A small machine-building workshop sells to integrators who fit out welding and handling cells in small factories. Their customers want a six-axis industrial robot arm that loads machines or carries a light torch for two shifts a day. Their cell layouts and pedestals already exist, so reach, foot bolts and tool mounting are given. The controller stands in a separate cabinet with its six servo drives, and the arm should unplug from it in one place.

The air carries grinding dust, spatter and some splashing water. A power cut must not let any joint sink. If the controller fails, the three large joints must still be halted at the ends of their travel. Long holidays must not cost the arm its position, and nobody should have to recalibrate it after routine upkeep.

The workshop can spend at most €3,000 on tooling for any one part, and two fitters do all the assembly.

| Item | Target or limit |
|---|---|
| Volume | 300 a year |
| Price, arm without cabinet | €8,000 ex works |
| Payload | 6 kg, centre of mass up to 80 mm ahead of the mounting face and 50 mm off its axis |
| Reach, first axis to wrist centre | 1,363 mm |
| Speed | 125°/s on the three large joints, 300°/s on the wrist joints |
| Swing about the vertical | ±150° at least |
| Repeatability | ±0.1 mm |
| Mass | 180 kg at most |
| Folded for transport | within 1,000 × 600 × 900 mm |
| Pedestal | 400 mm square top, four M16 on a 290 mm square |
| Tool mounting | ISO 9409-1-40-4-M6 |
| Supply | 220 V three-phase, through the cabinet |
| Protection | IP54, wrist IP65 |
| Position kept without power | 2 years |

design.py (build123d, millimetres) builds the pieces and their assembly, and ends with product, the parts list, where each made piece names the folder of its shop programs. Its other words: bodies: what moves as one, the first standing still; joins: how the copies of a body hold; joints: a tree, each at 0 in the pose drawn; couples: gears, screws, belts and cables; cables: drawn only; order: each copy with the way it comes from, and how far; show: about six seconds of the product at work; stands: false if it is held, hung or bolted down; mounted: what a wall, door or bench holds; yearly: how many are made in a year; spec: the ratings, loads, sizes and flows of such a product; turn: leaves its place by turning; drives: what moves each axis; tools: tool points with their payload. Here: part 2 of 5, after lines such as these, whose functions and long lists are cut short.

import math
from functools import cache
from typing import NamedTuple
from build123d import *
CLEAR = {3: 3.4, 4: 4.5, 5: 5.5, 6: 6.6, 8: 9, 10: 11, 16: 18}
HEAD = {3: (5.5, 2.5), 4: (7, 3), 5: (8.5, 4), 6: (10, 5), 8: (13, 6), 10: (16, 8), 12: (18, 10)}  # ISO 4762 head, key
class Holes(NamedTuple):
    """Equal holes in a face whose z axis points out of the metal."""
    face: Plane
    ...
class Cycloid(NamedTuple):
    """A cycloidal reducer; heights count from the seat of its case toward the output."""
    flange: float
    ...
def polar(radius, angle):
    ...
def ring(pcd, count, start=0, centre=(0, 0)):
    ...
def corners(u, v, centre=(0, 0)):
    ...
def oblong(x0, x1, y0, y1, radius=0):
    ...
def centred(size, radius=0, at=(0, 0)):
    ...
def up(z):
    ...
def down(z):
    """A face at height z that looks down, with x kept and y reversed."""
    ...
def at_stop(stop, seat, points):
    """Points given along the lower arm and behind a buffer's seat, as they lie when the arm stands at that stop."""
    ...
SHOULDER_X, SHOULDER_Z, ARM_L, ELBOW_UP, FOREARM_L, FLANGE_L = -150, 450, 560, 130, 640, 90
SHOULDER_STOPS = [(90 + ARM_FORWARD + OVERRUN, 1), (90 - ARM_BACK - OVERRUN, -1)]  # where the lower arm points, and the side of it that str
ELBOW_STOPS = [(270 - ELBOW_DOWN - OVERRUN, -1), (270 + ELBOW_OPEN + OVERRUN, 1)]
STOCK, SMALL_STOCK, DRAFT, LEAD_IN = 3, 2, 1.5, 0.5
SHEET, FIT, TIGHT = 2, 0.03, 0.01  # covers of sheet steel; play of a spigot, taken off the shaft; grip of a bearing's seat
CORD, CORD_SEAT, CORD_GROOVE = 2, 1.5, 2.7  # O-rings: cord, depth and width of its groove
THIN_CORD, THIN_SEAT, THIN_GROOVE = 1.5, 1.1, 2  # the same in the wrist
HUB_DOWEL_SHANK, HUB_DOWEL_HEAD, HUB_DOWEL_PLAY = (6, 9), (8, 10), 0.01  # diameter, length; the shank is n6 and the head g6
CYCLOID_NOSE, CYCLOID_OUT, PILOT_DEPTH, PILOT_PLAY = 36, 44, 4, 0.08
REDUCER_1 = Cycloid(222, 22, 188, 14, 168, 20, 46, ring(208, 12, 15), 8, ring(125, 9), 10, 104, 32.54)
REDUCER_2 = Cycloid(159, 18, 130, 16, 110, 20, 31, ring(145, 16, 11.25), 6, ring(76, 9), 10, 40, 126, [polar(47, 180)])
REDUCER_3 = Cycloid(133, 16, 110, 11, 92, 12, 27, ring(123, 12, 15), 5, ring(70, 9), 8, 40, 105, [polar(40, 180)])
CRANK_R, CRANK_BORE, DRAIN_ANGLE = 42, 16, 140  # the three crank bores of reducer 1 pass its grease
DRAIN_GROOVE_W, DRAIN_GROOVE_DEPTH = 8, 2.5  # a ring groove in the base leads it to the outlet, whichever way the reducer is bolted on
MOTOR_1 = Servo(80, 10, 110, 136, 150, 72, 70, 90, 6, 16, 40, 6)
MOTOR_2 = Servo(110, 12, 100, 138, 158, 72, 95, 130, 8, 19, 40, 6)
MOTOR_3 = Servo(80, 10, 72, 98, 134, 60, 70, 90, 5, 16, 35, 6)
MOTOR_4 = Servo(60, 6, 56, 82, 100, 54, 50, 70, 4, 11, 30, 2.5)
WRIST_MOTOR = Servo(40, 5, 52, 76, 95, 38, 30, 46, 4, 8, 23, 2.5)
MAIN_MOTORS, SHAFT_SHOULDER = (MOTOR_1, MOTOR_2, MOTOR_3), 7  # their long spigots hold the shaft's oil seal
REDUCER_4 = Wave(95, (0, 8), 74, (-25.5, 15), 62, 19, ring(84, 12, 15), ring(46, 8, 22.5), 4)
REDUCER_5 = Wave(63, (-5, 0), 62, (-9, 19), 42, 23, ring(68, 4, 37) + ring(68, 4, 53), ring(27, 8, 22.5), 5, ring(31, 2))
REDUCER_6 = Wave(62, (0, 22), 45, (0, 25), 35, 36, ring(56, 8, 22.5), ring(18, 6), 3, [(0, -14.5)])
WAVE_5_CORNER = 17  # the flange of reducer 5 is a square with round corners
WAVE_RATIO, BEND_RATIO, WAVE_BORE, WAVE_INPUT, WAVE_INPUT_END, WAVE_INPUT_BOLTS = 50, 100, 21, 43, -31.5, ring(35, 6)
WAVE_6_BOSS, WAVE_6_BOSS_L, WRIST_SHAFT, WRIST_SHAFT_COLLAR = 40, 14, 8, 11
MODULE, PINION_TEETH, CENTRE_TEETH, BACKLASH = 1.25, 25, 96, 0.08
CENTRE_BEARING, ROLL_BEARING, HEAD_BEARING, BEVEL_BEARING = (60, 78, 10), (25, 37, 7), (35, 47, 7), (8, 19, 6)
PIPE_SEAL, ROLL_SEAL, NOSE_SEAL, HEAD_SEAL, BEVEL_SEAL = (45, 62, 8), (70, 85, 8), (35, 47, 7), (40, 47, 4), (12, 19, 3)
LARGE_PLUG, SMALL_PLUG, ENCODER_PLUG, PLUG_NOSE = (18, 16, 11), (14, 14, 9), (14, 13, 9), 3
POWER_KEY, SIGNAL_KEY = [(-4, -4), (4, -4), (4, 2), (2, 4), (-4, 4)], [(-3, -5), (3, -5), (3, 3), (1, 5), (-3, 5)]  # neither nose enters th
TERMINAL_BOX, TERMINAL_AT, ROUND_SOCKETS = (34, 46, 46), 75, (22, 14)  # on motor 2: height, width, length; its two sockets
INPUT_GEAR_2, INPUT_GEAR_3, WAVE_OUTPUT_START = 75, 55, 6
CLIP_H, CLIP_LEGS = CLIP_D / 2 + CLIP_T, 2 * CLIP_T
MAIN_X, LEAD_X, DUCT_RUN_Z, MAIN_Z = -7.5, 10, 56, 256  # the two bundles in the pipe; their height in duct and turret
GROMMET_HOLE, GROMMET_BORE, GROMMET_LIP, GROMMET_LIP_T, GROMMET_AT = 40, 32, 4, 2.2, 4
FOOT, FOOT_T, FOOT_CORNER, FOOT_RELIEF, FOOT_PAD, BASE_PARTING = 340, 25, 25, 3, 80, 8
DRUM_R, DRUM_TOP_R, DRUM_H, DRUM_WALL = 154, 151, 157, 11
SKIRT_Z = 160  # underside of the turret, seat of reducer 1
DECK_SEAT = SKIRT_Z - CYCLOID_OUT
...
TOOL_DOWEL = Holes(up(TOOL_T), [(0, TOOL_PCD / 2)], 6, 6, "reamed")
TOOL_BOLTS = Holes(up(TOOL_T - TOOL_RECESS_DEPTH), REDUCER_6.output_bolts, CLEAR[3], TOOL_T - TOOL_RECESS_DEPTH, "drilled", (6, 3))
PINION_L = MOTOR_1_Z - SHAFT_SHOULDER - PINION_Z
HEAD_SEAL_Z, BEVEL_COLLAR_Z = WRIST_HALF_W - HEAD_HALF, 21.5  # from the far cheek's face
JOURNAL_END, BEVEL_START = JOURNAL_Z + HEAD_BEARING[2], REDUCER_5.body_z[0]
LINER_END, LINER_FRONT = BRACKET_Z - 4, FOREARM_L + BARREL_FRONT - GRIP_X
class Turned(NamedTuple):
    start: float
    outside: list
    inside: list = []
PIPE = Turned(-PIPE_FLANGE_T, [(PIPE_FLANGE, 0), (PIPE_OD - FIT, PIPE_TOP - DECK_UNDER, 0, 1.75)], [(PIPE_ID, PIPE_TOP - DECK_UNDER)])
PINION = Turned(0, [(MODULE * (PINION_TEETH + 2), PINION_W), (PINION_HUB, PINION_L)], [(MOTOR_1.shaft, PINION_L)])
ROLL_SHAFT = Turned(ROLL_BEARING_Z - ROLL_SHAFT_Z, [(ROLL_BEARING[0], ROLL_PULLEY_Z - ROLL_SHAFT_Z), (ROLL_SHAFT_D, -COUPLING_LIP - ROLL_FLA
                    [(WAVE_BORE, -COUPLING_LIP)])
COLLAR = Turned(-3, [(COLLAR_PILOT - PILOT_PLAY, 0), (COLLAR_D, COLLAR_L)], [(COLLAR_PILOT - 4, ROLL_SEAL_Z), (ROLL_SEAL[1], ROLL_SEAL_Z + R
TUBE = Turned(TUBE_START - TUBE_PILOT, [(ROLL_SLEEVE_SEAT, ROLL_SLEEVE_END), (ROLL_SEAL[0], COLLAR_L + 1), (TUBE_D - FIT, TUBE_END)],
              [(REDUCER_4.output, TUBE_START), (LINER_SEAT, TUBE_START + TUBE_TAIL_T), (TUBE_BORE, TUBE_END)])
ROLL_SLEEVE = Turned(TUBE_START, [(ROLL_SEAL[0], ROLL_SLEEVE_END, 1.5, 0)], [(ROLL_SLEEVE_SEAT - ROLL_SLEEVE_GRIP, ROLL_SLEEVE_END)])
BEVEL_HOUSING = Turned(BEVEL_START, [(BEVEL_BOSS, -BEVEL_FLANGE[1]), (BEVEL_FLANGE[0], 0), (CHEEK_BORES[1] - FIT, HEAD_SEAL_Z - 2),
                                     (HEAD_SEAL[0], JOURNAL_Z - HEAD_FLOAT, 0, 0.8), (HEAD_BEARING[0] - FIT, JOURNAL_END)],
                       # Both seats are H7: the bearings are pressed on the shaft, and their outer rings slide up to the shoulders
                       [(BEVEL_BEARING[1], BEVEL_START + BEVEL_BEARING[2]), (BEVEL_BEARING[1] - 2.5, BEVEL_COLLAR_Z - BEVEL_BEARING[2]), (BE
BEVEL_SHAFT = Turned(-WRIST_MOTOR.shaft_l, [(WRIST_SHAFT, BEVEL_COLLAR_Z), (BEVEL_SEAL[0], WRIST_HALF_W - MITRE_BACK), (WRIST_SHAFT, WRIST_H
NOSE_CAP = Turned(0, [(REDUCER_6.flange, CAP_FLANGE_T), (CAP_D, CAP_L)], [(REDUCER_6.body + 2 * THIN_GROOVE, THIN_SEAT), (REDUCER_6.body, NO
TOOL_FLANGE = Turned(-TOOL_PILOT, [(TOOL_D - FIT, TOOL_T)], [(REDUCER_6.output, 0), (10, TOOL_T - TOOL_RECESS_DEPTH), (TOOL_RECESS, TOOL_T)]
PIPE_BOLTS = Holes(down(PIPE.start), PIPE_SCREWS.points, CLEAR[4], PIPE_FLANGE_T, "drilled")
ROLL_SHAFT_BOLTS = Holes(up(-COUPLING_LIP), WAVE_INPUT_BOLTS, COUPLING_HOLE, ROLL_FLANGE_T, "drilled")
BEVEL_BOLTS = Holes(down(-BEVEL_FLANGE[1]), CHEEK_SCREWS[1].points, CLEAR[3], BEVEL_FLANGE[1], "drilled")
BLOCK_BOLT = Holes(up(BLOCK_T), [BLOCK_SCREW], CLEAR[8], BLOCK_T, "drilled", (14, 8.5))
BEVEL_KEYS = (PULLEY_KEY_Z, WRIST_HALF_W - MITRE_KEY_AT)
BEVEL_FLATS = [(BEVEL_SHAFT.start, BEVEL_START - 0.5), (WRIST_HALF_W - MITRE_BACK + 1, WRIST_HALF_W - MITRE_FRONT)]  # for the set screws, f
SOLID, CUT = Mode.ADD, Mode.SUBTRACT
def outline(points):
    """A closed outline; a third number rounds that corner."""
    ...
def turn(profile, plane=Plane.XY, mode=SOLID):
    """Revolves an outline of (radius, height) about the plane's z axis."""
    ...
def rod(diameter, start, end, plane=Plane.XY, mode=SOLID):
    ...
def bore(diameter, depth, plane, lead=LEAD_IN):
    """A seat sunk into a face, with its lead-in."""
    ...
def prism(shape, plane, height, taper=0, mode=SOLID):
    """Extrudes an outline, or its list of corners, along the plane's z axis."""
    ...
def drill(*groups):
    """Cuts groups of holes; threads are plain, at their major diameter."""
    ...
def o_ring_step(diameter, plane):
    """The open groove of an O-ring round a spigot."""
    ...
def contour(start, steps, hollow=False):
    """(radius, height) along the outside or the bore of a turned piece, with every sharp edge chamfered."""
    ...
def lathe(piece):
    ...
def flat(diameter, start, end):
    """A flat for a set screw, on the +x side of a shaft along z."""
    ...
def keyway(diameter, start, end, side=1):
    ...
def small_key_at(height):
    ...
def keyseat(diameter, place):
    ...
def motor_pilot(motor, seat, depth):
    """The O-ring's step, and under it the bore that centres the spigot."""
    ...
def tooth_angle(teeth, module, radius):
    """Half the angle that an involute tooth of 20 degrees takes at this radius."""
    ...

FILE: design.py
def spur_outline(teeth, tip_extra=0):
    """A tooth points along +x."""
    radii = [MODULE * (teeth / 2 + h) for h in (-1.25, -0.7, 0, 0.55, 1 + tip_extra)]
    with BuildSketch() as gear:
        with BuildLine():
            for k in range(teeth):
                rise, fall = ([polar(r, 360 * k / teeth + side * tooth_angle(teeth, MODULE, r)) for r in radii] for side in (-1, 1))
                Spline(*rise)
                Line(rise[-1], fall[-1])
                Spline(*fall[::-1])
                Line(fall[0], polar(radii[0], 360 * (k + 1) / teeth - tooth_angle(teeth, MODULE, radii[0])))
        make_face()
    return gear.face()


# ---------------------------------------------------------------- base

@cache
def base_outside():
    with BuildPart() as base:
        prism(centred((FOOT, FOOT), FOOT_CORNER), up(BASE_PARTING), FOOT_T - BASE_PARTING, DRAFT)
        fillet(base.edges().group_by(Axis.Z)[-1], 4)
        prism(centred((FOOT, FOOT), FOOT_CORNER), up(BASE_PARTING), FOOT_RELIEF - BASE_PARTING, DRAFT)
        for at in corners((FOOT - FOOT_PAD) / 2 - 1, (FOOT - FOOT_PAD) / 2 - 1):
            prism(centred((FOOT_PAD, FOOT_PAD), FOOT_CORNER - 1, at), up(FOOT_RELIEF), -FOOT_RELIEF - STOCK, 5)
        turn([(0, FOOT_T - 1), (DRUM_R + 9, FOOT_T - 1), (DRUM_R + 9, FOOT_T), (DRUM_R, FOOT_T, 7), (DRUM_TOP_R, DRUM_H, 2), (0, DRUM_H)])
        with BuildPart():  # cable duct
            prism(oblong(60, DUCT_END + STOCK + 1, -DUCT_HALF, DUCT_HALF), up(BASE_PARTING), DUCT_H - BASE_PARTING, 1)
            fillet(edges().filter_by(Axis.X).group_by(Axis.Z)[-1], 6)
        prism(oblong(-DOG_X - STOP_PAD[0], -DOG_X + STOP_PAD[0], RIB_R, STOP_Y + 2 * STOCK, 6), up(FOOT_T - 1), STOP_PAD[2] - FOOT_T + 1, DRAFT)
        with BuildPart(mode=CUT):  # well for the reducer, with the boss for the gauge pin
            floor, wall = WELL_FLOOR, DRUM_TOP_R - DRUM_WALL + 3
            turn([(0, floor), (wall - 1, floor, 4), (wall, DRUM_H + 1), (0, DRUM_H + 1)])
            prism(oblong(RIB_R - 12, DRUM_R, -BOSS_HALF, BOSS_HALF, 3), up(floor), DRUM_H - floor + 1, DRAFT, CUT)
    return base.part


@cache
def base_room():
    with BuildPart() as room:
        wall, roof = DRUM_R - DRUM_WALL - 1, DECK_UNDER + 2
        turn([(0, -10), (HATCH_R, -10), (HATCH_R, FOOT_T - 3), (wall, FOOT_T - 3, 8), (wall - 2, roof, 8), (DECK_PAD_R + 5, roof),
              (DECK_PAD_R, DECK_UNDER - STOCK), (0, DECK_UNDER - STOCK)])
        prism(centred(DUCT_WINDOW, 10, (0, DUCT_WINDOW_Z - BOX_Z)), BOX_SEAT.offset(10), -40)
        prism(oblong(-DUCT_HALF + 12, DUCT_HALF - 12, FOOT_T - BOX_Z, roof - 2 - BOX_Z, 8), BOX_SEAT.offset(-22), -120)
        prism(centred((14, 28), 3, (DUCT_CLIP_SCREW.points[0][0], CLIP_H + 15)), up(DUCT_RUN_Z + CLIP_LEGS), DECK_UNDER, mode=CUT)  # rib for the cable clips
    return room.part


def make_base():
    with BuildPart() as base:
        add(base_outside())
        add(base_room(), mode=CUT)
        split(bisect_by=Plane.XY)
        split(bisect_by=BOX_SEAT, keep=Keep.BOTTOM)
        rod(2 * BASE_PLATE_R + 1, 0, BASE_PLATE_Z, mode=CUT)
        rod(2 * DECK_PAD_R + 12, DECK_UNDER - 10, DECK_UNDER, mode=CUT)
        prism(oblong(-DOG_X - STOP_PAD[0], -DOG_X + STOP_PAD[0], STOP_Y, FOOT / 2), up(STOP_PAD[1]), DRUM_H - STOP_PAD[1], mode=CUT)
        bore(REDUCER_1.pilot, WELL_FLOOR - DECK_SEAT, up(WELL_FLOOR))
        turn(oblong(CRANK_R - DRAIN_GROOVE_W / 2, CRANK_R + DRAIN_GROOVE_W / 2, DECK_SEAT - DRAIN_GROOVE_DEPTH, DECK_SEAT), mode=CUT)
        bore(PIPE_OD, DECK_T, down(DECK_UNDER))
        o_ring_step(PIPE_OD, down(DECK_UNDER))
        drill(FOOT_BOLTS, FOOT_DOWELS, DECK_BOLTS, PIPE_SCREWS, BASE_PLATE_SCREWS, BOX_SCREWS, BASE_EARTH, DUCT_CLIP_SCREW)
        drill(STOP_SCREWS, BASE_GAUGE, *WELL_DRAINS, OUTLET_1, *OUTLET_1_WAYS)
    return base.part


@cache
def connector_box_outside():
    with BuildPart() as box:
        prism(centred((BOX_W + 1, BOX_H + 1), 7), up(BOX_L + SMALL_STOCK), -BOX_L - 2 * SMALL_STOCK, 1)
    return box.part


@cache
def connector_box_room():
    with BuildPart() as room:
        with BuildSketch(up(BOX_FLOOR - 1)) as plan:
            add(outline(centred((BOX_W - 2 * BOX_WALL - 2, BOX_H - 2 * BOX_WALL - 2))))
            for x, y in LID_SCREWS.points:  # ribs for the lid's screws
                add(outline(centred((16, 14), 0, (x, y))), mode=CUT)
            for x in {x for x, _ in BOX_TOP_HOLES.points}:  # and under the holes on top
                add(outline(centred((18, 14), 0, (x, LID_SCREWS.points[0][1]))), mode=CUT)
            fillet(plan.vertices(), 2.4)
        extrude(amount=BOX_L)
        prism(centred(DUCT_WINDOW, 10, (0, DUCT_WINDOW_Z - BOX_Z)), up(-10), 10 + BOX_FLOOR)
    return room.part


def make_connector_box():
    with BuildPart() as box:
        add(connector_box_outside())
        add(connector_box_room(), mode=CUT)
        split(bisect_by=Plane.XY)
        split(bisect_by=up(BOX_L), keep=Keep.BOTTOM)
        drill(LID_SCREWS, BOX_TOP_HOLES, BOX_BOLTS, BOX_EARTH)
    return box.part


# ---------------------------------------------------------------- turret

def chamber_plan(inset=0):
    """The C-shaped cable chamber, seen from above."""
    with BuildSketch() as plan:
        Circle(CHAMBER_OUT - inset)
        add(outline(oblong(CHAMBER_FAR + inset, 300, CHAMBER_SIDE + inset, 300)), mode=Mode.INTERSECT)
        with BuildSketch():
            Circle(SKIRT_R - 2 - inset)
            add(outline(oblong(CHAMBER_NEAR + inset, 300, -300, 0)), mode=Mode.INTERSECT)
        add(outline(oblong(-300, CHAMBER_NEAR + inset, -300, 0)), mode=CUT)
        Circle(CHAMBER_IN + inset, mode=CUT)
        fillet(plan.vertices(), 5 if inset else 9)
    return plan.face()


@cache
def turret_outside():
    side, axis_2 = Plane.XZ, AXIS_2_NEAR.offset(MOTOR_2_Y)
    with BuildPart() as turret:
        turn([(0, SKIRT_Z - STOCK), (SKIRT_R - 1, SKIRT_Z - STOCK), (SKIRT_R, TURRET_PARTING), (SKIRT_R - 0.7, DECK_Z, SKIRT_EDGE), (0, DECK_Z)])
        prism(chamber_plan(), up(TURRET_PARTING), CHAMBER_TOP + STOCK - TURRET_PARTING, 1)
        turn([(0, DECK_Z), (CENTRE_BOSS_R + 3, DECK_Z), (CENTRE_BOSS_R, CENTRE_BOSS_Z, 2), (0, CENTRE_BOSS_Z)])
        prism(centred((MOTOR_1_PAD,) * 2, 12), MOTOR_1_SEAT.offset(DECK_Z - MOTOR_1_Z), MOTOR_1_Z - DECK_Z + STOCK, DRAFT)
        with BuildPart():  # neck and cheek
            with BuildSketch(side.offset(-CHEEK_NEAR)):
                add(outline(NECK))
                with Locations((SHOULDER_X, SHOULDER_Z)):
                    Circle(CHEEK_R)
            extrude(amount=CHEEK_NEAR - NECK_FAR)
            fillet(edges().group_by(Axis.Y)[0], 3)
            prism(oblong(-100, 100, -100, 52), AXIS_2_FAR.offset(STOCK), NECK_FAR, mode=CUT)
        with BuildSketch(axis_2.offset(-EYE_Y)):  # lifting eye
            Circle(CHEEK_R - 1)
            with Locations(EYE_AT):
                Circle(EYE_R)
            make_hull()
            add(outline(EYE_WINDOW), mode=CUT)
            Circle(CHEEK_R - 5, mode=CUT)
        extrude(amount=-EYE_T)
        forward, back = (at_stop(stop, DOG_SEAT, [(along, 0) for along in DOG_SPAN]) for stop in SHOULDER_STOPS)
        post = [(x - SHOULDER_X, z - SHOULDER_Z, *radius) for x, z, *radius in DOG_POST]
        prism(forward + post + back[::-1], axis_2.offset(-DOG_Y[0]), DOG_Y[0] - DOG_Y[1])  # dog that stops axis 2
        rod(2 * CHEEK_R + 3, STOCK, NECK_FAR, AXIS_2_FAR, CUT)  # room round the reducer
        prism([(PAD_X[0], DECK_Z - 5), (PAD_X[1], DECK_Z - 5), (PAD_X[1], PAD_TOP - 14, 6), (PAD_X[1] - 16, PAD_TOP, 6), (PAD_X[0], PAD_TOP, 4)],
              side.offset(-PAD_Y), -PAD_T)  # transport pad, its bosses and its gusset
        for place in PAD_HOLES.at():
            turn([(0, 0), (PAD_BOSS / 2 - 1, 0), (PAD_BOSS / 2 + 1, -SHEET), (0, -SHEET)], Plane(place))
        prism([(PAD_X[0] + 1, PAD_Y + 1), (PAD_X[0] + 9, PAD_Y + PAD_T - 1), (-82, CHEEK_NEAR + 10), (-92, CHEEK_NEAR + 4)], up(DECK_Z - 5), PAD_TOP - DECK_Z)
        with BuildPart():  # dog that stops axis 1
            prism([(DOG_X - DOG_W / 2, SKIRT_Z + 1), (DOG_X + DOG_W / 2, SKIRT_Z + 1), (DOG_X + DOG_W / 2, SKIRT_Z + DOG_H, 13),
                   (DOG_X - DOG_W / 2, SKIRT_Z + DOG_H, 13)], side.offset(SKIRT_R - 7), DOG_OUT + 7)
            fillet(edges().group_by(Axis.Y)[0], 4)
    return turret.part


@cache
def turret_under_room():
    with BuildPart() as room:
        turn([(0, SKIRT_Z - 10), (GEAR_ROOM_R, SKIRT_Z - 10), (GEAR_ROOM_R, GEAR_ROOM_TOP, 5), (0, GEAR_ROOM_TOP)])
        with BuildPart():
            turn([(SEAT_RING_R, SKIRT_Z - 10), (POCKET_R, SKIRT_Z - 10), (POCKET_R, POCKET_TOP, 6), (SEAT_RING_R, POCKET_TOP, 6)])
            with PolarLocations(RIB_R, 4):  # ribs; the rear one takes the gauge pin
                Box(40, 26, 2 * DECK_Z, mode=CUT)
    return room.part


@cache
def turret_chamber_room():
    with BuildPart() as room:
        prism(chamber_plan(CHAMBER_WALL), up(CHAMBER_FLOOR), CHAMBER_TOP + 10 - CHAMBER_FLOOR)
        rod(2 * SKIRT_R - 4, 0, DECK_Z - 1, mode=CUT)
        for notch, sill in (((CHAMBER_NEAR - 3, 68, -128, -106), NOTCH_Z), ((-21, 37, CHAMBER_IN - 14, 100), SILL_Z), ((CHAMBER_FAR - 3, -30, 141, 184), SILL_Z)):
            prism(oblong(*notch), up(sill), CHAMBER_TOP + 10 - sill)  # ways for the cables
    return room.part


@cache
def turret_head_room():
    recess = MOTOR_2_Y - CHEEK_NEAR
    with BuildPart() as room:
        with BuildPart():  # recess round the pad of motor 2
            turn([(0, -4), (CHEEK_RECESS_R - 1, -4, 3), (CHEEK_RECESS_R, recess + 5), (0, recess + 5)], AXIS_2_NEAR)
            prism(centred((MOTOR_2.side + 4,) * 2, 4), AXIS_2_NEAR.offset(-5), 5 + STOCK, mode=CUT)
            prism(centred((24, 2 * CHEEK_R), 4), AXIS_2_NEAR.offset(-5), 5 + STOCK, mode=CUT)
        rod(MOTOR_2.spigot - 2 * STOCK, -CHEEK_WALL - 1, STOCK + 1, AXIS_2_NEAR)
        rod(REDUCER_2.pilot + 4, -CHEEK_WALL, MOTOR_2_Y - NECK_FAR - 5, AXIS_2_NEAR)
        prism(centred((20, 152), 9), AXIS_2_NEAR.offset(-CHEEK_WALL), -30)  # grease ways
        hollow = [(-230, 384, 6), (-231, 329, 100), (-217, 271, 40), (-176, DECK_Z + 2, 10), (-99, DECK_Z + 2, 8), (-96, 300), (-88, 350, 8), (-188, 350, 30)]
        prism(hollow, Plane.XZ.offset(-CHEEK_NEAR - NECK_WALL), CHEEK_NEAR - NECK_FAR + 2 * NECK_WALL)
        prism(centred(NECK_WINDOW, 22, (NECK_WINDOW_AT[0], NECK_WINDOW_AT[1] - 8)), Plane.YZ.offset(-110), 45)
    return room.part


def make_turret():
    seat_1, gear_roof = down(SKIRT_Z), down(GEAR_ROOM_TOP)
    with BuildPart() as turret:
        add(turret_outside())
        add([turret_under_room(), turret_chamber_room(), turret_head_room()], mode=CUT)
        split(bisect_by=up(SKIRT_Z))
        prism(chamber_plan(-1), up(CHAMBER_TOP), 2 * STOCK, mode=CUT)
        prism(centred((MOTOR_1_PAD,) * 2, 9), MOTOR_1_SEAT, 2 * STOCK, mode=CUT)
        bore(REDUCER_1.body, REDUCER_1.sunk + 2, seat_1)
        o_ring_step(REDUCER_1.body, seat_1)
        bore(CENTRE_BEARING[1] - TIGHT, CENTRE_BEARING_Z + CENTRE_BEARING[2] - GEAR_ROOM_TOP, gear_roof)
        rod(CENTRE_BEARING[1] - 6, GEAR_ROOM_TOP, PIPE_SEAL_Z, mode=CUT)
        rod(PIPE_SEAL[1], GEAR_ROOM_TOP, PIPE_SEAL_Z + PIPE_SEAL[2], mode=CUT)
        rod(PIPE_OD + 3, GEAR_ROOM_TOP, MOTOR_1_Z, mode=CUT)
        motor_pilot(MOTOR_1, MOTOR_1_SEAT, MOTOR_1.spigot_h + 0.5)
        rod(PINION_BORE, PINION_Z - MOTOR_1_Z - 3, 0, MOTOR_1_SEAT, CUT)
        rod(2 * CHEEK_RECESS_R - 2, 0, STOCK + 1, AXIS_2_NEAR, CUT)
        motor_pilot(MOTOR_2, AXIS_2_NEAR, CHEEK_WALL + 1)
        rod(2 * CHEEK_R + 1, 0, NECK_FAR, AXIS_2_FAR, CUT)
        bore(REDUCER_2.body, REDUCER_2.sunk + 2, AXIS_2_FAR)
        o_ring_step(REDUCER_2.body, AXIS_2_FAR)
        drill(REDUCER_1_SCREWS, MOTOR_1_SCREWS, CHAMBER_SCREWS, MOTOR_2_SCREWS, REDUCER_2_SCREWS, PAD_HOLES, SLING_HOLE, CHAMBER_DRAINS, SILL_SCREWS)
        drill(COUPLER_CLIP_SCREW, INLET_1, OUTLET_2, OUTLET_2_WAY, TURN_GAUGE, SHOULDER_GAUGE)
    return turret.part


# ---------------------------------------------------------------- lower arm

def arm_section(x, half, wall=0):
    """The beam across its length: a flat face between two facets, widest at the parting."""
    h, near, far, r = half - wall, ARM_FACE - wall, 1 - ARM_T + wall, 4 if wall else 5
    edge = [(h - 17 + wall / 2, near, 8), (h - 0.6, near - 10 + wall / 2, r), (h, ARM_PARTING), (h - 0.7, far + 9 - wall / 2, r), (h - 9 + wall / 2, far, r)]
    return Plane.YZ.offset(x) * outline(edge + [(-p[0], *p[1:]) for p in reversed(edge)])


@cache
def lower_arm_outside():
    with BuildPart() as arm:
        loft([arm_section(x, half) for x, half in ARM_ROWS], ruled=True)
        for x, radius in ((0, SHOULDER_HUB_R), (ARM_L, ELBOW_HUB_R)):
            turn([(0, STOCK), (radius - 1, STOCK), (radius, ARM_PARTING), (radius - 0.6, 16 - ARM_T, 20), (HUB_RIM_R, -ARM_T - STOCK), (0, -ARM_T - STOCK)], Plane((x, 0, 0)))
        for x0, x1, half in ((0, *SHOULDER_HEAD), (ELBOW_HEAD[0], ARM_L, ELBOW_HEAD[1])):  # seats of the stop blocks
            prism(oblong(x0, x1, -half, half, 8), up(ARM_PARTING), STOCK - ARM_PARTING, DRAFT)
            prism(oblong(x0, x1, -half, half, 8), up(ARM_PARTING), -20, DRAFT)
        for height in (15, -20):  # pad on the front edge
            prism(oblong(*ARM_PAD_X, 30, ARM_PAD_H, 4), up(ARM_PARTING), height, DRAFT)
        for height in (8, -16):  # strip behind it
            prism(oblong(*ARM_STRIP_X, 30, ARM_STRIP_H, 3), up(ARM_PARTING), height, DRAFT)
        for x, half, way in ((*SHOULDER_HEAD, 1), (*ELBOW_HEAD, -1)):
            loft([up(z) * outline(oblong(*sorted((x - way * 12, x + way * run)), inset - half, half - inset, 3))
                  for z, run, inset in ((RAMP_FOOT, RAMP_L, 6.5), (-1, -1, 8))], ruled=True)
    return arm.part

def window_outline(x):
    length, height = WINDOW
    with BuildSketch() as window:
        with Locations((x, 0)):
            Ellipse(0.85 * length, height / 2)
            Rectangle(length, height + 2, mode=Mode.INTERSECT)
        fillet(window.vertices().filter_by(lambda v: abs(v.Y) > 1), 12)
    return window.face()


@cache
def lower_arm_room():
    (x0, h0), (x1, h1) = ARM_ROWS
    with BuildPart() as room:
        loft([arm_section(x, h0 + (h1 - h0) * (x - x0) / (x1 - x0), ARM_WALL) for x in (SHOULDER_HEAD[0] - 6, ELBOW_HEAD[0] + 4)], ruled=True)
        prism(oblong(-TUNNEL_HALF, TUNNEL_HALF, 1 - ARM_T + ARM_WALL, -HUB_PLATE - STOCK, 6), Plane.YZ.offset(20), ARM_L - 40)
        for x in (0, ARM_L):
            rod(2 * HUB_ROOM_R, -ARM_T - 10, -HUB_PLATE - STOCK, Plane((x, 0, 0)))
        for x in WINDOW_X:
            prism(window_outline(x), up(-20), 30)
    return room.part


def block_outline(face, play, radius):
    """A stop block or its pocket, from the middle of the block's face."""
    half = BLOCK_HALF - play
    side = BLOCK_L - (BLOCK_L - BLOCK_SIDE) * half / BLOCK_HALF
    return [(-half, face, 1), (-half, -side, radius), (0, -BLOCK_L, radius), (half, -side, radius), (half, face, 1)]


BLOCK, BLOCK_POCKET = block_outline(0, BLOCK_PLAY, 6), block_outline(14, 0, 5)


def make_lower_arm():
    with BuildPart() as arm:
        add(lower_arm_outside())
        add(lower_arm_room(), mode=CUT)
        split(bisect_by=Plane.XY, keep=Keep.BOTTOM)
        split(bisect_by=up(-ARM_T))
        for x, reducer in ((0, REDUCER_2), (ARM_L, REDUCER_3)):
            bore(reducer.pilot, PILOT_DEPTH, Plane((x, 0, 0)))
            rod(2 * HUB_ROOM_R - 1, -ARM_T, -HUB_PLATE, Plane((x, 0, 0)), CUT)
        for place in BLOCK_PLACES:
            prism(BLOCK_POCKET, Plane(place), -BLOCK_SUNK, mode=CUT)
        drill(SHOULDER_BOLTS, ELBOW_BOLTS, HUB_DOWELS, HUB_INLETS, BLOCK_SCREWS, HUB_COVER_SCREWS, CLIP_SCREWS, TIE_HOLES, ARM_EARTH, ARM_GAUGES, GAUGE_WAYS, WINDOW_SCREWS)
    return arm.part


# ---------------------------------------------------------------- elbow

ACROSS = Plane((0, 0, 0), x_dir=(0, 0, 1), z_dir=(-1, 0, 0))  # looking forward: x toward the viewer, y up


def roof(z, wall=0):
    """Height of the sloped roof that barrel, housing and cover share."""
    return CREASE_Y + (ELBOW_NEAR - z) * math.tan(math.radians(ROOF_ANGLE)) - wall / math.cos(math.radians(ROOF_ANGLE))


def under_roof(y, wall=0):
    return ELBOW_NEAR - (y - roof(ELBOW_NEAR, wall)) / math.tan(math.radians(ROOF_ANGLE))


def elbow_side(front, rear, bottom, z):
    """Side view: upright at front and rear, round under the joint, with a slanted chin."""
    r = rear - 1
    return up(z) * outline([(front, 220), (front, -12, 25), (-42 + (front - ELBOW_FRONT) / 2, -bottom, r - 8), (rear, -bottom, r - 2), (rear, 220)])


def lobe_side(front, top, rear, bottom, z):
    r = (top - bottom) / 2
    return up(z) * outline([(front, top, r - 6), (front, bottom, r), (rear, bottom, min(r, rear - front - r) - 3), (rear, top, 5)])


@cache
def elbow_box(wall=0):
    """The motor room's outside; with a wall, its inside."""
    top, (low, high) = ELBOW_TOP - wall, ELBOW_STEP
    floor = -4 if wall else -CHEEK_FAR - STOCK
    with BuildPart() as box:
        loft([elbow_side(ELBOW_FRONT + wall + front, ELBOW_R - wall - rear, ELBOW_R - wall - bottom, z)
              for z, front, rear, bottom in ((ELBOW_FAR + wall, 1.5, 1.5, 1.5), (0, 0, 0, 0), (ELBOW_NEAR - wall, 4, 10, 4))], ruled=True)
        prism([(110, -90), (110, roof(110, wall)), (under_roof(top, wall), top, 10), (0, top + 0.5), (ELBOW_FAR - 8, top - 0.6),
               (ELBOW_FAR - 8, high + wall * 0.6 + 5), (floor, low + wall * 0.6), (floor, -90)], ACROSS.offset(-100), 220, mode=Mode.INTERSECT)
        near = box.faces().sort_by(Axis.Z)[-1].edges()
        eaves = box.edges().filter_by(lambda e: e.bounding_box().min.Y > CREASE_Y - 8 and e.bounding_box().size.X < 20 and e.bounding_box().size.Z > 3)
        fillet(near + eaves, 3 if wall else 4)
    return box.part


@cache
def elbow_lobe(wall=0):
    shrink = lambda s: (s[0] + 0.5 * wall, s[1] - 0.8 * wall, s[2] - 0.8 * wall, s[3] + 0.5 * wall)  # an even wall on its slopes
    with BuildPart() as lobe:
        loft([lobe_side(*shrink(LOBE_BASE), ELBOW_NEAR - wall - 1), lobe_side(*shrink(LOBE_TIP), LOBE_Z - wall)], ruled=True)
        fillet(lobe.edges().group_by(Axis.Z)[-1], 2.5)
    return lobe.part


def cover_side(shift):
    """All that lies on the cover's side of the joint, moved by shift toward the cover."""
    knee = SEAM_X + ELBOW_NEAR - JOINT_Z + shift * (math.sqrt(2) - 1)
    with BuildPart() as space:
        prism([(knee, JOINT_Z + shift), (200, JOINT_Z + shift), (200, 200), (knee - 200 + JOINT_Z + shift, 200)], Plane.XZ.offset(-250), 400)
    return space.part


@cache
def elbow_housing_outside():
    top = ELBOW_UP + BARREL_TOP
    with BuildPart() as housing:
        add(elbow_box())
        with BuildPart():  # barrel
            with BuildSketch(ACROSS.offset(-BARREL_END)):
                half = [(BARREL_R, ELBOW_UP), (BARREL_R, roof(BARREL_R), 5), (under_roof(top), top, 6)]
                add(outline([*half, (0, top + 0.4), *[(-p[0], *p[1:]) for p in reversed(half)]]))
                with Locations((0, ELBOW_UP)):
                    Circle(BARREL_R)
            extrude(amount=BARREL_END - BARREL_FRONT + STOCK)
            prism([(BARREL_END - 16, top + 1), (BARREL_END + 1, top + 1), (BARREL_END + 1, ELBOW_TOP - 1)], up(-70), 140, mode=CUT)
        end = BARREL_FRONT - BARREL_END  # on the far side the barrel runs out into the wall
        turn([(0, end + 2), (BARREL_R - 3, end + 2), (BARREL_R - 3, end - ELBOW_WALL), (BARREL_R - 10, end - 3 * ELBOW_WALL), (0, end - 3 * ELBOW_WALL)], ROLL)
        with BuildPart():  # blend from the barrel into the housing's front
            front = BARREL_FRONT - ELBOW_FRONT - 1
            flare = [(BARREL_R - 3, front + 50), (BARREL_R + 0.5, front + 2, BARREL_BLEND), (BARREL_R + 28, front - 6), (BARREL_R - 3, front - 6)]
            turn(flare, ROLL)
            split(bisect_by=Plane.XZ.offset(-ELBOW_UP))
            prism(flare, Plane(ROLL.origin, x_dir=ROLL.x_dir, z_dir=-ROLL.y_dir), -BARREL_TOP)
            prism([(-30, 0), (80, 0), (80, roof(80)), (BARREL_R - 5, roof(BARREL_R - 5)), (-30, ELBOW_UP)], ACROSS.offset(-BARREL_END), 50, mode=Mode.INTERSECT)
        for way in (1, -1):  # pad under the barrel, and the rib from it to the housing
            prism(oblong(*BELLY_X, BELLY_Y, ELBOW_UP - 40, 4), Plane.XY, way * BELLY_HALF, 3)
            prism(oblong(BELLY_X[1] - 8, BARREL_END, BELLY_Y + BELLY_STEP, ELBOW_UP - 40), Plane.XY, way * (BELLY_HALF - 3 * BELLY_STEP), 3)
        for y in EAR_Y:
            prism(oblong(ELBOW_R - 5, EAR_X + EAR_R, y - EAR_R, y + EAR_R, 4), Plane.XY, JOINT_Z + STOCK + 1, DRAFT)
            prism(oblong(ELBOW_R - 5, EAR_X + EAR_R, y - EAR_R, y + EAR_R, 4), Plane.XY, -6, DRAFT)
        closed_lug, open_lug = (outline(at_stop(stop, LUG_SEAT, lug)) for stop, lug in zip(ELBOW_STOPS, LUGS))  # they stop axis 3
        for lug in (closed_lug, open_lug):
            prism(lug, Plane.XY, -LUG_Y, LUG_DRAFT)
        far_wall = housing.faces().filter_by(Plane.XY).filter_by_position(Axis.Z, ELBOW_FAR - 0.1, ELBOW_FAR + 0.1).sort_by(SortBy.AREA)[-1]
        fillet(far_wall.inner_wires().edges(), LUG_BLEND)
        loft([up(z) * outline(at_stop(ELBOW_STOPS[0], LUG_SEAT, rib)) for z, rib in LUG_RIB], ruled=True)
        add(cover_side(SMALL_STOCK), mode=CUT)
    return housing.part


@cache
def elbow_housing_room():
    with BuildPart() as room:
        add(elbow_box(ELBOW_WALL))
        rod(2 * (BARREL_R - ELBOW_WALL - 1), -BULKHEAD, BARREL_FRONT - BARREL_END, ROLL)
        prism(centred((MOTOR_3.side + 4,) * 2, 12), up(-5), 5 + SMALL_STOCK, mode=CUT)  # pad of motor 3
        prism(oblong(BRACKET_X - BRACKET_T - 2, BRACKET_X + 2, ELBOW_STEP[1], ELBOW_UP + 6.5), up(ELBOW_FAR), BRACKET_FOOT + SMALL_STOCK - ELBOW_FAR, mode=CUT)
        prism(oblong(BRACKET_X - BRACKET_T - 2, ELBOW_R, ELBOW_STEP[1], ELBOW_TOP), up(ELBOW_FAR), FAR_WALL, mode=CUT)
        for place in SEAM_SCREWS.at():
            rod(15, -18, 10, Plane(place), CUT)
        rod(REDUCER_4.body - 2 * STOCK, -BULKHEAD - 1, 10, ROLL)
        rod(COLLAR_PILOT - 2 * STOCK, ROLL_SEAT + STOCK, 10, ROLL)
        turn([(0, -CHEEK_FAR - 10), (REDUCER_3.body / 2 - STOCK, -CHEEK_FAR - 10), (REDUCER_3.body / 2 - STOCK, -MOTOR_3_WALL - STOCK),
              (MOTOR_3.spigot / 2 - STOCK, -MOTOR_3_WALL - STOCK), (MOTOR_3.spigot / 2 - STOCK, 5), (0, 5)])
    return room.part


def make_elbow_housing():
    with BuildPart() as housing:
        add(elbow_housing_outside())
        add(elbow_housing_room(), mode=CUT)
        add(cover_side(0), mode=CUT)
        split(bisect_by=ROLL, keep=Keep.BOTTOM)
        prism(centred((MOTOR_3.side + 8,) * 2, 10), Plane.XY, SMALL_STOCK + 1, mode=CUT)
        with BuildSketch(up(BRACKET_FOOT)):
            SlotArc(Edge.make_line(*BRACKET_SLOT), BRACKET_SLOT_W)
        extrude(amount=-BRACKET_FOOT, mode=CUT)
        rod(REDUCER_3.flange + 3, 0, 30, AXIS_3_FAR, CUT)
        bore(REDUCER_3.body, CHEEK_FAR - MOTOR_3_WALL, AXIS_3_FAR)
        o_ring_step(REDUCER_3.body, AXIS_3_FAR)
        motor_pilot(MOTOR_3, Plane.XY, CHEEK_FAR)
        bore(COLLAR_PILOT, -ROLL_SEAT, ROLL)
        bore(REDUCER_4.body, BULKHEAD, ROLL.offset(ROLL_SEAT))
        drill(REDUCER_3_SCREWS, MOTOR_3_SCREWS, REDUCER_4_SCREWS, COLLAR_SCREWS, SEAM_SCREWS, EAR_SCREWS, BRACKET_BOLTS, BRACKET_PINS, GLAND_THREAD)
        drill(OUTLET_3, OUTLET_3_WAY, ELBOW_GAUGE, ELBOW_EARTH, HOLDER_SCREW)
    return housing.part


@cache
def elbow_cover_outside():
    with BuildPart() as cover:
        add(elbow_box())
        add(elbow_lobe())
        for y in EAR_Y:
            prism(oblong(ELBOW_R - 5, EAR_X + EAR_R, y - EAR_R, y + EAR_R, 4), up(JOINT_Z - STOCK), EAR_T + STOCK, DRAFT)
        add(cover_side(-SMALL_STOCK), mode=Mode.INTERSECT)
    return cover.part


@cache
def elbow_cover_room():
    with BuildPart() as room:
        add(elbow_box(COVER_WALL))
        add(elbow_lobe(COVER_WALL))
        for place in SEAM_SCREWS.at():
            rod(15, -10, 36, Plane(place), CUT)
    return room.part


def make_elbow_cover():
    with BuildPart() as cover:
        add(elbow_cover_outside())
        add(elbow_cover_room(), mode=CUT)
        add(cover_side(0), mode=Mode.INTERSECT)
        with BuildSketch(SEAM.offset(SEAM_GRIP)):
            SlotArc(Edge.make_line(*SEAM_NOTCH), SEAM_BOLTS.sink[0])
        extrude(amount=SEAM_BOLTS.sink[1], mode=CUT)
        drill(SEAM_BOLTS, EAR_BOLTS)
    return cover.part


# ---------------------------------------------------------------- wrist

def wrist_side(inset=0, back=WRIST_BACK):
    """Side view of wrist body and covers: a round nose that widens to the motor bay."""
    r, h = NOSE_R - inset, WRIST_HALF_H - inset
    tangent = polar(r, math.degrees(math.atan2(h, WRIST_KINK) + math.acos(r / math.hypot(h, WRIST_KINK))))
    with BuildSketch() as side:
        with BuildLine():
            Polyline(tangent, (WRIST_KINK, h), (back - inset, h), (back - inset, -h), (WRIST_KINK, -h), (tangent[0], -tangent[1]))
            ThreePointArc((tangent[0], -tangent[1]), (-r, 0), tangent)
        make_face()
        fillet(side.vertices().filter_by_position(Axis.X, WRIST_KINK - 1, WRIST_KINK + 1), 200 - inset)
        fillet(side.vertices().group_by(Axis.X)[-1], 10 - inset)
    face = side.face()
    return face if face.normal_at().Z > 0 else -face


@cache
def wrist_body_outside():
    with BuildPart() as body:
        for way in (1, -1):
            prism(wrist_side(-0.8), Plane.XY, way * (WRIST_HALF_W + SMALL_STOCK), 1)
        turn([(0, -12), (WRIST_HALF_H - 0.5, -12), (WRIST_HALF_H - 0.5, -5), (WRIST_BOSS / 2 - 1, WRIST_SOCKET, 1.5), (0, WRIST_SOCKET)], WRIST_REAR)
    return body.part


@cache
def wrist_fork_room():
    with BuildPart() as room:
        prism(oblong(-NOSE_R - 20, FORK_END, -FORK_HALF, FORK_HALF, 1.5), Plane.XZ.offset(-WRIST_HALF_H - 10), 2 * WRIST_HALF_H + 20)
        for side, diameter in zip(WRIST_SIDES, CHEEK_BORES):
            rod(diameter - 2 * STOCK, -WRIST_HALF_W, 8, side)
    return room.part


@cache
def wrist_bay_room():
    with BuildPart() as room:
        prism(centred((2 * BAY_HALF[0], 2 * BAY_HALF[1]), 13), Plane.YZ.offset(BAY[0]), BAY[1] - SMALL_STOCK - BAY[0])
        with BuildSketch(up(-WRIST_HALF_W - 8)):  # windows for the motors and their plugs
            add(outline(oblong(BAY[0] + 5, BAY[1] - SMALL_STOCK, -BAY_WINDOW_HALF, BAY_WINDOW_HALF, 4)))
            for x in (MOTOR_5_X, MOTOR_6_X):
                add(outline(centred((SMALL_PLUG[0] + 3, 62), 2, (x, 0))))
        extrude(amount=2 * WRIST_HALF_W + 16)
        rod(WRIST_BORE, -20, 10, WRIST_REAR)
    return room.part


def make_wrist_body():
    with BuildPart() as body:
        add(wrist_body_outside())
        add([wrist_fork_room(), wrist_bay_room()], mode=CUT)
        for side, diameter in zip(WRIST_SIDES, CHEEK_BORES):
            split(bisect_by=side, keep=Keep.BOTTOM)
            bore(diameter, WRIST_HALF_W, side)
        prism(BOLT_SEATS, up(-WRIST_HALF_W), 2 * WRIST_HALF_W, mode=CUT)
        bore(TUBE_D, WRIST_SOCKET, WRIST_REAR.offset(WRIST_SOCKET))
        drill(WRIST_BOLTS, DRIVER_HOLES, *WRIST_COVER_SCREWS, *CHEEK_SCREWS, *PLATE_SCREWS, WRIST_DOWEL, WRIST_EARTH, CHEEK_GAUGE)
    return body.part


@cache
def wrist_cover_outside():
    with BuildPart() as cover:
        prism(wrist_side(0, WRIST_BACK - 1), up(-SMALL_STOCK), WRIST_COVER_H + SMALL_STOCK, 3)
        fillet(cover.edges().group_by(Axis.Z)[-1], 6)
    return cover.part


@cache
def wrist_cover_room():
    with BuildPart() as room:
        prism(wrist_side(WRIST_COVER_WALL + 0.5, WRIST_BACK - 1), up(-SMALL_STOCK), WRIST_COVER_H - WRIST_COVER_WALL + SMALL_STOCK, 3)
        fillet(room.edges().group_by(Axis.Z)[-1], 2.5)
        for at in WRIST_COVER_HOLES:
            turn([(0, -3), (6.2, -3), (7.2, WRIST_COVER_H), (0, WRIST_COVER_H)], Plane((*at, 0)), CUT)
    return room.part


def make_wrist_cover():
    with BuildPart() as cover:
        add(wrist_cover_outside())
        add(wrist_cover_room(), mode=CUT)
        split(bisect_by=Plane.XY)
        prism(COVER_RELIEF, Plane.XY, WRIST_COVER_RELIEF, mode=CUT)
        prism(PLATE_RELIEF, Plane.XY, PLATE_T + PLATE_ROOM, mode=CUT)
        with BuildSketch(up(WRIST_COVER_GRIP)):
            for ends in SCALLOPS:
                SlotArc(Edge.make_line(*ends), SCALLOP_W)
        extrude(amount=WRIST_COVER_H, mode=CUT)
        drill(WRIST_COVER_BOLTS)
    return cover.part


@cache
def head_outside():
    far, near, front = (size + SMALL_STOCK + 1 for size in (HEAD_HALF, HEAD_NEAR, HEAD_NOSE_L))
    with BuildPart() as head:
        rod(2 * HEAD_R, -far, near)
        with BuildPart(mode=Mode.INTERSECT):  # draft on the drum's faces
            for way in (1, -1):
                prism(oblong(-front, front, -far, near), Plane.XZ, way * (HEAD_R + 1), DRAFT)
        with BuildPart():  # nose
            turn([(0, -HEAD_NOSE_L), (HEAD_NOSE_D / 2 - 3, -HEAD_NOSE_L), (HEAD_NOSE_D / 2, 10 - HEAD_NOSE_L), (HEAD_NOSE_D / 2, 5), (0, 5)], HEAD_NOSE)
            with BuildPart(mode=Mode.INTERSECT):
                for way in (1, -1):
                    prism(oblong(-front, front, -far, far), Plane.XZ, way * (HEAD_R + 1), DRAFT)
        prism(oblong(*HEAD_PAD_X, -HEAD_PAD_HALF, HEAD_PAD_HALF, 3), Plane.XZ.offset(-HEAD_NECK + 4), HEAD_NECK - 4 - HEAD_PAD_TOP, DRAFT)
    return head.part


@cache
def head_room():
    with BuildPart() as room:
        rod(HEAD_BORE - 2 * SMALL_STOCK, -HEAD_HALF - 10, HEAD_SEAT - HEAD_WALL - SMALL_STOCK)
        rod(HEAD_NECK - 2 * SMALL_STOCK, -HEAD_NOSE_L, 10, HEAD_NOSE)
    return room.part


def make_head():
    far = down(-HEAD_HALF)
    with BuildPart() as head:
        add(head_outside())
        add(head_room(), mode=CUT)
        for face in (far, HEAD_NOSE):
            split(bisect_by=face, keep=Keep.BOTTOM)
        rod(2 * HEAD_R + 1, HEAD_NEAR, HEAD_HALF, mode=CUT)
        bore(REDUCER_5.output, HEAD_NEAR - HEAD_SEAT, up(HEAD_NEAR))
        turn(oblong(HEAD_GROOVE_R, HEAD_GROOVE_R + THIN_GROOVE, HEAD_SEAT - THIN_SEAT, HEAD_SEAT), mode=CUT)
        bore(HEAD_BEARING[1] - TIGHT, JOURNAL_END - HEAD_SEAL_Z, far)
        rod(HEAD_BORE, -HEAD_HALF, HEAD_SEAT - HEAD_WALL, mode=CUT)
        o_ring_step(WAVE_6_BOSS, HEAD_NOSE)
        bore(WAVE_6_BOSS, WAVE_6_BOSS_L + 1 - CORD_SEAT, HEAD_NOSE.offset(-CORD_SEAT))
        rod(HEAD_NECK, 10 - HEAD_NOSE_L, 0, HEAD_NOSE, CUT)
        drill(HEAD_BOLTS, HEAD_DOWELS, HEAD_DOWEL_WAYS, NOSE_SCREWS, HEAD_INLET, HEAD_OUTLET, HEAD_OUTLET_WAY, HEAD_GAUGE, NOSE_GAUGE)
    return head.part


# ---------------------------------------------------------------- turned and milled pieces

def make_cable_pipe():
    with BuildPart() as pipe:
        lathe(PIPE)
        drill(PIPE_BOLTS)
    return pipe.part


def make_pinion():
    with BuildPart() as pinion:
        prism(spur_outline(PINION_TEETH, 0.2), Plane.XY, PINION_L)
        turn(contour(PINION.start, PINION.outside) + contour(PINION.start, PINION.inside, True)[::-1], mode=Mode.INTERSECT)
        keyway(MOTOR_1.shaft, 0, PINION_L)
    return pinion.part


def make_roll_shaft():
    with BuildPart() as shaft:
        lathe(ROLL_SHAFT)
        drill(ROLL_SHAFT_BOLTS)
    return shaft.part


def make_cable_liner():
    with BuildPart() as liner:
        with BuildSketch():
            Circle(LINER_D / 2)
            Circle(LINER_D / 2 - LINER_WALL, mode=CUT)
        extrude(amount=LINER_FRONT - LINER_END)
    return liner.part


def make_collar():
    with BuildPart() as collar:
        lathe(COLLAR)
        drill(COLLAR_BOLTS, COLLAR_GAUGE)
    return collar.part


def make_forearm_tube():
    with BuildPart() as tube:
        lathe(TUBE)
        drill(TUBE_SCREWS, TUBE_TAIL_BOLTS, TUBE_DOWEL, TUBE_GAUGE)
    return tube.part


def make_roll_sleeve():
    with BuildPart() as sleeve:
        lathe(ROLL_SLEEVE)
    return sleeve.part


def make_bevel_housing():
    with BuildPart() as housing:
        lathe(BEVEL_HOUSING)
        drill(BEVEL_BOLTS)
    return housing.part


def make_bevel_shaft():
    with BuildPart() as shaft:
        lathe(BEVEL_SHAFT)
        for ends in BEVEL_FLATS:
            flat(WRIST_SHAFT, *ends)
        for height in BEVEL_KEYS:
            keyseat(WRIST_SHAFT, small_key_at(height))
    return shaft.part


def make_nose_cap():
    with BuildPart() as cap:
        lathe(NOSE_CAP)
        drill(CAP_BOLTS)
    return cap.part

def make_tool_flange():
    with BuildPart() as flange:
        lathe(TOOL_FLANGE)
        drill(TOOL_SCREWS, TOOL_DOWEL, TOOL_BOLTS, FLANGE_DOWEL, FLANGE_GAUGE)
    return flange.part


def make_stop_block():
    with BuildPart() as block:
        prism(BLOCK, Plane.XY, BLOCK_T)
        drill(BLOCK_BOLT)
    return block.part


def make_roll_bracket():
    with BuildPart() as bracket:
        prism(BRACKET, Plane.XY, BRACKET_T)
        bore(ROLL_BEARING[1], ROLL_BEARING[2] + ROLL_FLOAT, up(BRACKET_T))
        rod(ROLL_BEARING[1] - 3, GUIDE_T, BRACKET_T, mode=CUT)
        bore(GUIDE_D, BRACKET_T, down(0))
        rod(MOTOR_4.spigot + 2, 0, BRACKET_T, Plane((*ROLL_MOTOR_AT, 0)), CUT)  # the motor shifts in it to tension the belt
        drill(BRACKET_SCREWS, BRACKET_DOWELS, MOTOR_4_SCREWS)
    return bracket.part


# ---------------------------------------------------------------- flat pieces

def pierce(points, diameter):
    with Locations(*points):
        Circle(diameter / 2, mode=CUT)


def make_base_plate():
    with BuildPart() as plate:
        with BuildSketch():
            Circle(BASE_PLATE_R)
            pierce(BASE_PLATE_SCREWS.points, CLEAR[4])
            pierce(WEEP_HOLES, WEEP_D)
        extrude(amount=SHEET)
    return plate.part


def turn_stop_blank():
    half, bottom, top = STOP_FOOT
    side = [(half, bottom, 4), (half, top, 4), (FINGER_W / 2, top, 6), (FINGER_W / 2, FINGER_TOP, 2)]
    return outline(side + [(-x, y, radius) for x, y, radius in reversed(side)])


def make_turn_stop():
    with BuildPart() as stop:
        extrude(turn_stop_blank(), STOP_T)
        drill(STOP_BOLTS)
    return stop.part


def make_turret_cover():
    with BuildPart() as cover:
        with BuildSketch():
            add(chamber_plan(1.5))
            pierce(CHAMBER_SCREWS.points, CLEAR[4])
        extrude(amount=SHEET)
    return cover.part


def make_hub_cover():
    with BuildPart() as cover:
        with BuildSketch():
            Circle(HUB_RIM_R)
            pierce([(GROMMET_AT, 0)], GROMMET_HOLE)
            pierce(HUB_COVER_HOLES, CLEAR[4])
        extrude(amount=SHEET)
    return cover.part


def make_hub_gasket():
    with BuildPart() as gasket:
        with BuildSketch():
            Circle(HUB_RIM_R)
            Circle(HUB_ROOM_R, mode=CUT)
            pierce(HUB_COVER_HOLES, CLEAR[4])
        extrude(amount=GASKET_T)
    return gasket.part


def make_window_cover():
    with BuildPart() as cover:
        with BuildSketch():
            RectangleRounded(*WINDOW_COVER, 8)
            pierce(WINDOW_COVER_HOLES, CLEAR[4])
        extrude(amount=SHEET)
    return cover.part


def box_lid_blank():
    with BuildSketch() as blank:
        RectangleRounded(BOX_W, BOX_H, 6)
        with Locations(CONNECTOR_AT):
            RectangleRounded(CONNECTOR_CUT[0] + 1, CONNECTOR_CUT[1] + 1, 3, mode=CUT)
        with Locations(BATTERY_AT):
            RectangleRounded(*BATTERY_WINDOW, 3, mode=CUT)
        pierce(LID_SCREWS.points, CLEAR[4])
    return blank.face()


def make_box_lid():
    with BuildPart() as lid:
        extrude(box_lid_blank(), LID_T)
        drill(CONNECTOR_SCREWS, BOARD_POSTS, HATCH_SCREWS)
    return lid.part


def battery_hatch_blank():
    with BuildSketch() as blank:
        RectangleRounded(*BATTERY_HATCH, 6)
        pierce(HATCH_HOLES, CLEAR[4])
    return blank.face()


def make_battery_hatch():
    with BuildPart() as hatch:
        extrude(battery_hatch_blank(), LID_T)
        drill(BATTERY_SCREWS)
    return hatch.part


def make_hatch_gasket():
    with BuildPart() as gasket:
        with BuildSketch():
            add(battery_hatch_blank())
            RectangleRounded(*BATTERY_WINDOW, 3, mode=CUT)
        extrude(amount=GASKET_T)
    return gasket.part


def motor_plate_blank():
    with BuildSketch() as blank:
        add(outline([(x * u, y * v, 2) for x, y, run in ((1, 1, 1), (-1, 1, -1), (-1, -1, 1), (1, -1, -1)) for u, v in PLATE_CORNER[::run]]))
        Circle(WRIST_MOTOR.spigot / 2 + 0.15, mode=CUT)
        with Locations(*PLATE_SLOTS):  # for tensioning the belt
            SlotCenterToCenter(PLATE_TRAVEL, CLEAR[4], mode=CUT)
    return blank.face()


def make_motor_plate():
    with BuildPart() as plate:
        extrude(motor_plate_blank(), PLATE_T)
        drill(WRIST_MOTOR_SCREWS)
    return plate.part


def make_encoder_board():
    with BuildPart() as board:
        with BuildSketch():
            Rectangle(*BOARD)
            pierce(BOARD_HOLES, 3.2)
        extrude(amount=BOARD_T)
    return board.part


# ---------------------------------------------------------------- bought: reducers

def output_threads(reducer):
    height = CYCLOID_OUT if isinstance(reducer, Cycloid) else reducer.output_z
    return Holes(up(height), reducer.output_bolts, reducer.output_screw, 1.75 * reducer.output_screw + 1, "tapped through")


WAVE_INPUT_THREADS = Holes(down(WAVE_INPUT_END), WAVE_INPUT_BOLTS, 3, 6, "tapped through")


def make_cycloid_case(reducer):
    with BuildPart() as case:
        lathe(Turned(-reducer.sunk, [(reducer.body - PILOT_PLAY, 0), (reducer.flange, reducer.flange_t), (reducer.body, CYCLOID_NOSE)], [(reducer.pilot + 0.6, CYCLOID_NOSE)]))
        drill(Holes(up(reducer.flange_t), reducer.case_bolts, CLEAR[reducer.case_screw], reducer.flange_t, "drilled"))
    return case.part


def make_cycloid_output(reducer):
    with BuildPart() as output:
        lathe(Turned(-reducer.back, [(reducer.pilot - PILOT_PLAY, CYCLOID_OUT)], [(reducer.bore, CYCLOID_OUT)]))
        if reducer is REDUCER_1:
            rod(CENTRE_BEARING[0] + 0.6, -reducer.back, 0.5, mode=CUT)
            drill(Holes(up(CYCLOID_OUT), ring(2 * CRANK_R, 3, -DRAIN_ANGLE), CRANK_BORE, CYCLOID_OUT + reducer.back, "drilled"))
        else:
            drill(Holes(up(CYCLOID_OUT), reducer.dowels, HUB_DOWEL_HEAD[0], HUB_DOWEL_HEAD[1] + 0.5, "reamed"))
        turn(oblong(reducer.o_ring / 2 - 0.3, reducer.o_ring / 2 - 0.3 + CORD_GROOVE, CYCLOID_OUT - CORD_SEAT, CYCLOID_OUT), mode=CUT)
        drill(output_threads(reducer))
    return output.part


def make_centre_gear():
    teeth_z, journal = SKIRT_Z - CENTRE_GEAR_Z, SKIRT_Z - CENTRE_BEARING_Z
    with BuildPart() as gear:
        prism(spur_outline(CENTRE_TEETH), up(teeth_z - CENTRE_GEAR_W), CENTRE_GEAR_W)
        lathe(Turned(journal - CENTRE_BEARING[2], [(CENTRE_BEARING[0], journal), (CENTRE_BEARING[0] + 5, teeth_z), (CENTRE_BEARING[0], 0)]))
        Hole(PIPE_OD / 2 + 1)
    return gear.part


def make_input_gear(motor, reducer, length):
    with BuildPart() as gear:
        lathe(Turned(SHAFT_SHOULDER, [(reducer.bore - 1, length)], [(motor.shaft, motor.shaft_l + 2), (CLEAR[shaft_thread(motor).size], length)]))
        keyway(motor.shaft, SHAFT_SHOULDER, motor.shaft_l)
    return gear.part


def make_wave_case(unit):
    (low, high), (start, end) = unit.flange_z, unit.body_z
    with BuildPart() as case:
        if unit is REDUCER_5:
            lathe(Turned(start, [(unit.body - FIT, end)]))
            prism(centred((unit.flange,) * 2, WAVE_5_CORNER), up(low), high - low)
            rod(20, start, start + 1, mode=CUT)
        else:
            lathe(Turned(min(start, low), [(unit.body, low)] * (start < low) + [(unit.flange, high), (unit.body, end)]))
        if unit is REDUCER_6:
            lathe(Turned(-WAVE_6_BOSS_L, [(WAVE_6_BOSS - FIT, 0.5)]))
        rod(unit.output + 0.6, WAVE_OUTPUT_START - 0.3, end, mode=CUT)
        Hole((WAVE_BORE + 5 if unit is REDUCER_4 else WRIST_SHAFT_COLLAR) / 2 + 0.3)
        drill(Holes(up(high), unit.case_bolts, CLEAR[3], high - low, "drilled"))
    return case.part


def make_wave_output(unit):
    with BuildPart() as output:
        lathe(Turned(WAVE_OUTPUT_START, [(unit.output, unit.output_z)], [(WAVE_BORE + 5.6, unit.output_z)] * (unit is REDUCER_4)))
        drill(output_threads(unit))
        if unit.dowels:
            drill(FLANGE_DOWEL._replace(face=up(unit.output_z), points=unit.dowels))
    return output.part


def make_reducer_4_input():
    with BuildPart() as shaft:
        end = REDUCER_4.output_z - 2
        lathe(Turned(WAVE_INPUT_END, [(WAVE_INPUT, REDUCER_4.body_z[0] - 0.4), (WAVE_BORE + 5, end)], [(WAVE_BORE, end)]))
        drill(WAVE_INPUT_THREADS._replace(depth=4.5))
    return shaft.part


def make_wave_input(tip, collar, key):
    with BuildPart() as shaft:
        lathe(Turned(tip, [(WRIST_SHAFT, collar), (WRIST_SHAFT_COLLAR, WAVE_OUTPUT_START - 0.5)]))
        flat(WRIST_SHAFT, tip, collar - 0.5)
        keyseat(WRIST_SHAFT, small_key_at(key))
    return shaft.part


# ---------------------------------------------------------------- bought: servo motors (shaft along +z)

def servo_section(motor, inset=0):
    """A square with notched corners, where the screws are reached."""
    notch = motor.pcd / math.sqrt(8) - HEAD[motor.screw][0] / 2 - 1
    with BuildSketch() as section:
        Rectangle(motor.side - 2 * inset, motor.side - 2 * inset)
        with PolarLocations(0, 4):
            add(outline([(notch, notch, motor.screw - 1), (motor.side, notch), (motor.side, motor.side), (notch, motor.side)]), mode=CUT)
        if motor is MOTOR_2:  # cooling ribs
            with PolarLocations(motor.side / 2, 4):
                with GridLocations(0, 8, 1, 8):
                    Rectangle(5, 3, mode=CUT)
    return section.face()


def sockets(motor):
    """Power and encoder socket: z out of the motor, x the way the cable leaves."""
    if motor.side == MOTOR_1.side:
        return [Plane((x, motor.side / 2, -z), x_dir=(0, 0, 1), z_dir=(0, 1, 0)) for x, z in ((8, motor.stator - 7), (-20, motor.stator + 9))]
    way = 1 if motor is MOTOR_4 else -1
    return [Plane((0, motor.side / 2, -z), x_dir=(way, 0, 0), z_dir=(0, 1, 0)) for z in (motor.stator - 10, motor.stator + 8)]


def socket_pocket(plane, key):
    prism(key, plane, -PLUG_NOSE, 0.7, CUT)


def shaft_thread(motor):
    return Holes(up(motor.shaft_l), [(0, 0)], 6 if motor.shaft > 16 else 5, 17, "tapped through")


POWER_SOCKET = Plane((MOTOR_2.side / 2 + TERMINAL_BOX[0], 0, -TERMINAL_AT), x_dir=(0, 1, 0), z_dir=(1, 0, 0))
SIGNAL_SOCKET = Plane((MOTOR_2.cap / 2 + 6, 0, 10 - MOTOR_2.length), x_dir=(0, 1, 0), z_dir=(1, 0, 0))


def make_stator(motor):
    with BuildPart() as stator:
        with BuildSketch():
            Rectangle(motor.side, motor.side)
            Circle(motor.pcd / 2 + motor.screw + 0.5, mode=Mode.INTERSECT)
            pierce(ring(motor.pcd, 4, 45), CLEAR[motor.screw] + (motor is MOTOR_4))
        extrude(amount=-motor.flange_t)
        prism(servo_section(motor), up(-motor.stator), motor.stator - motor.flange_t)
        lathe(Turned(-1, [(motor.spigot - FIT, motor.spigot_h)]))
        rod(motor.side / 2 + 1, -motor.stator, -motor.flange_t - 3, mode=CUT)
        Hole(motor.shaft / 2 + 2.2)
        if motor is MOTOR_2:  # terminal box with its round socket
            prism(centred(TERMINAL_BOX[1:], 4), POWER_SOCKET, -TERMINAL_BOX[0] - 4)
            rod(ROUND_SOCKETS[0], 0, 12, POWER_SOCKET)
        else:
            socket_pocket(sockets(motor)[0], POWER_KEY)
    return stator.part


def make_brake(motor):
    with BuildPart() as brake:
        prism(servo_section(motor), up(-motor.brake), motor.brake - motor.stator)
        rod(motor.shaft + 0.4, -motor.brake, 0, mode=CUT)
        rod(motor.side * 0.7, -motor.stator - 1, -motor.stator, mode=CUT)
        if motor is not MOTOR_2:
            socket_pocket(sockets(motor)[1], SIGNAL_KEY)
    return brake.part


def make_encoder(motor):
    with BuildPart() as encoder:
        turn([(0, -motor.length), (motor.cap / 2 - 1, -motor.length, 3), (motor.cap / 2, -motor.brake), (0, -motor.brake)])
        rod(motor.shaft + 0.4, -motor.brake - 9, -motor.brake, mode=CUT)
        if motor is MOTOR_2:
            prism(centred((26, 20), 3), SIGNAL_SOCKET, -14)
            rod(ROUND_SOCKETS[1], 0, 8, SIGNAL_SOCKET)
    return encoder.part
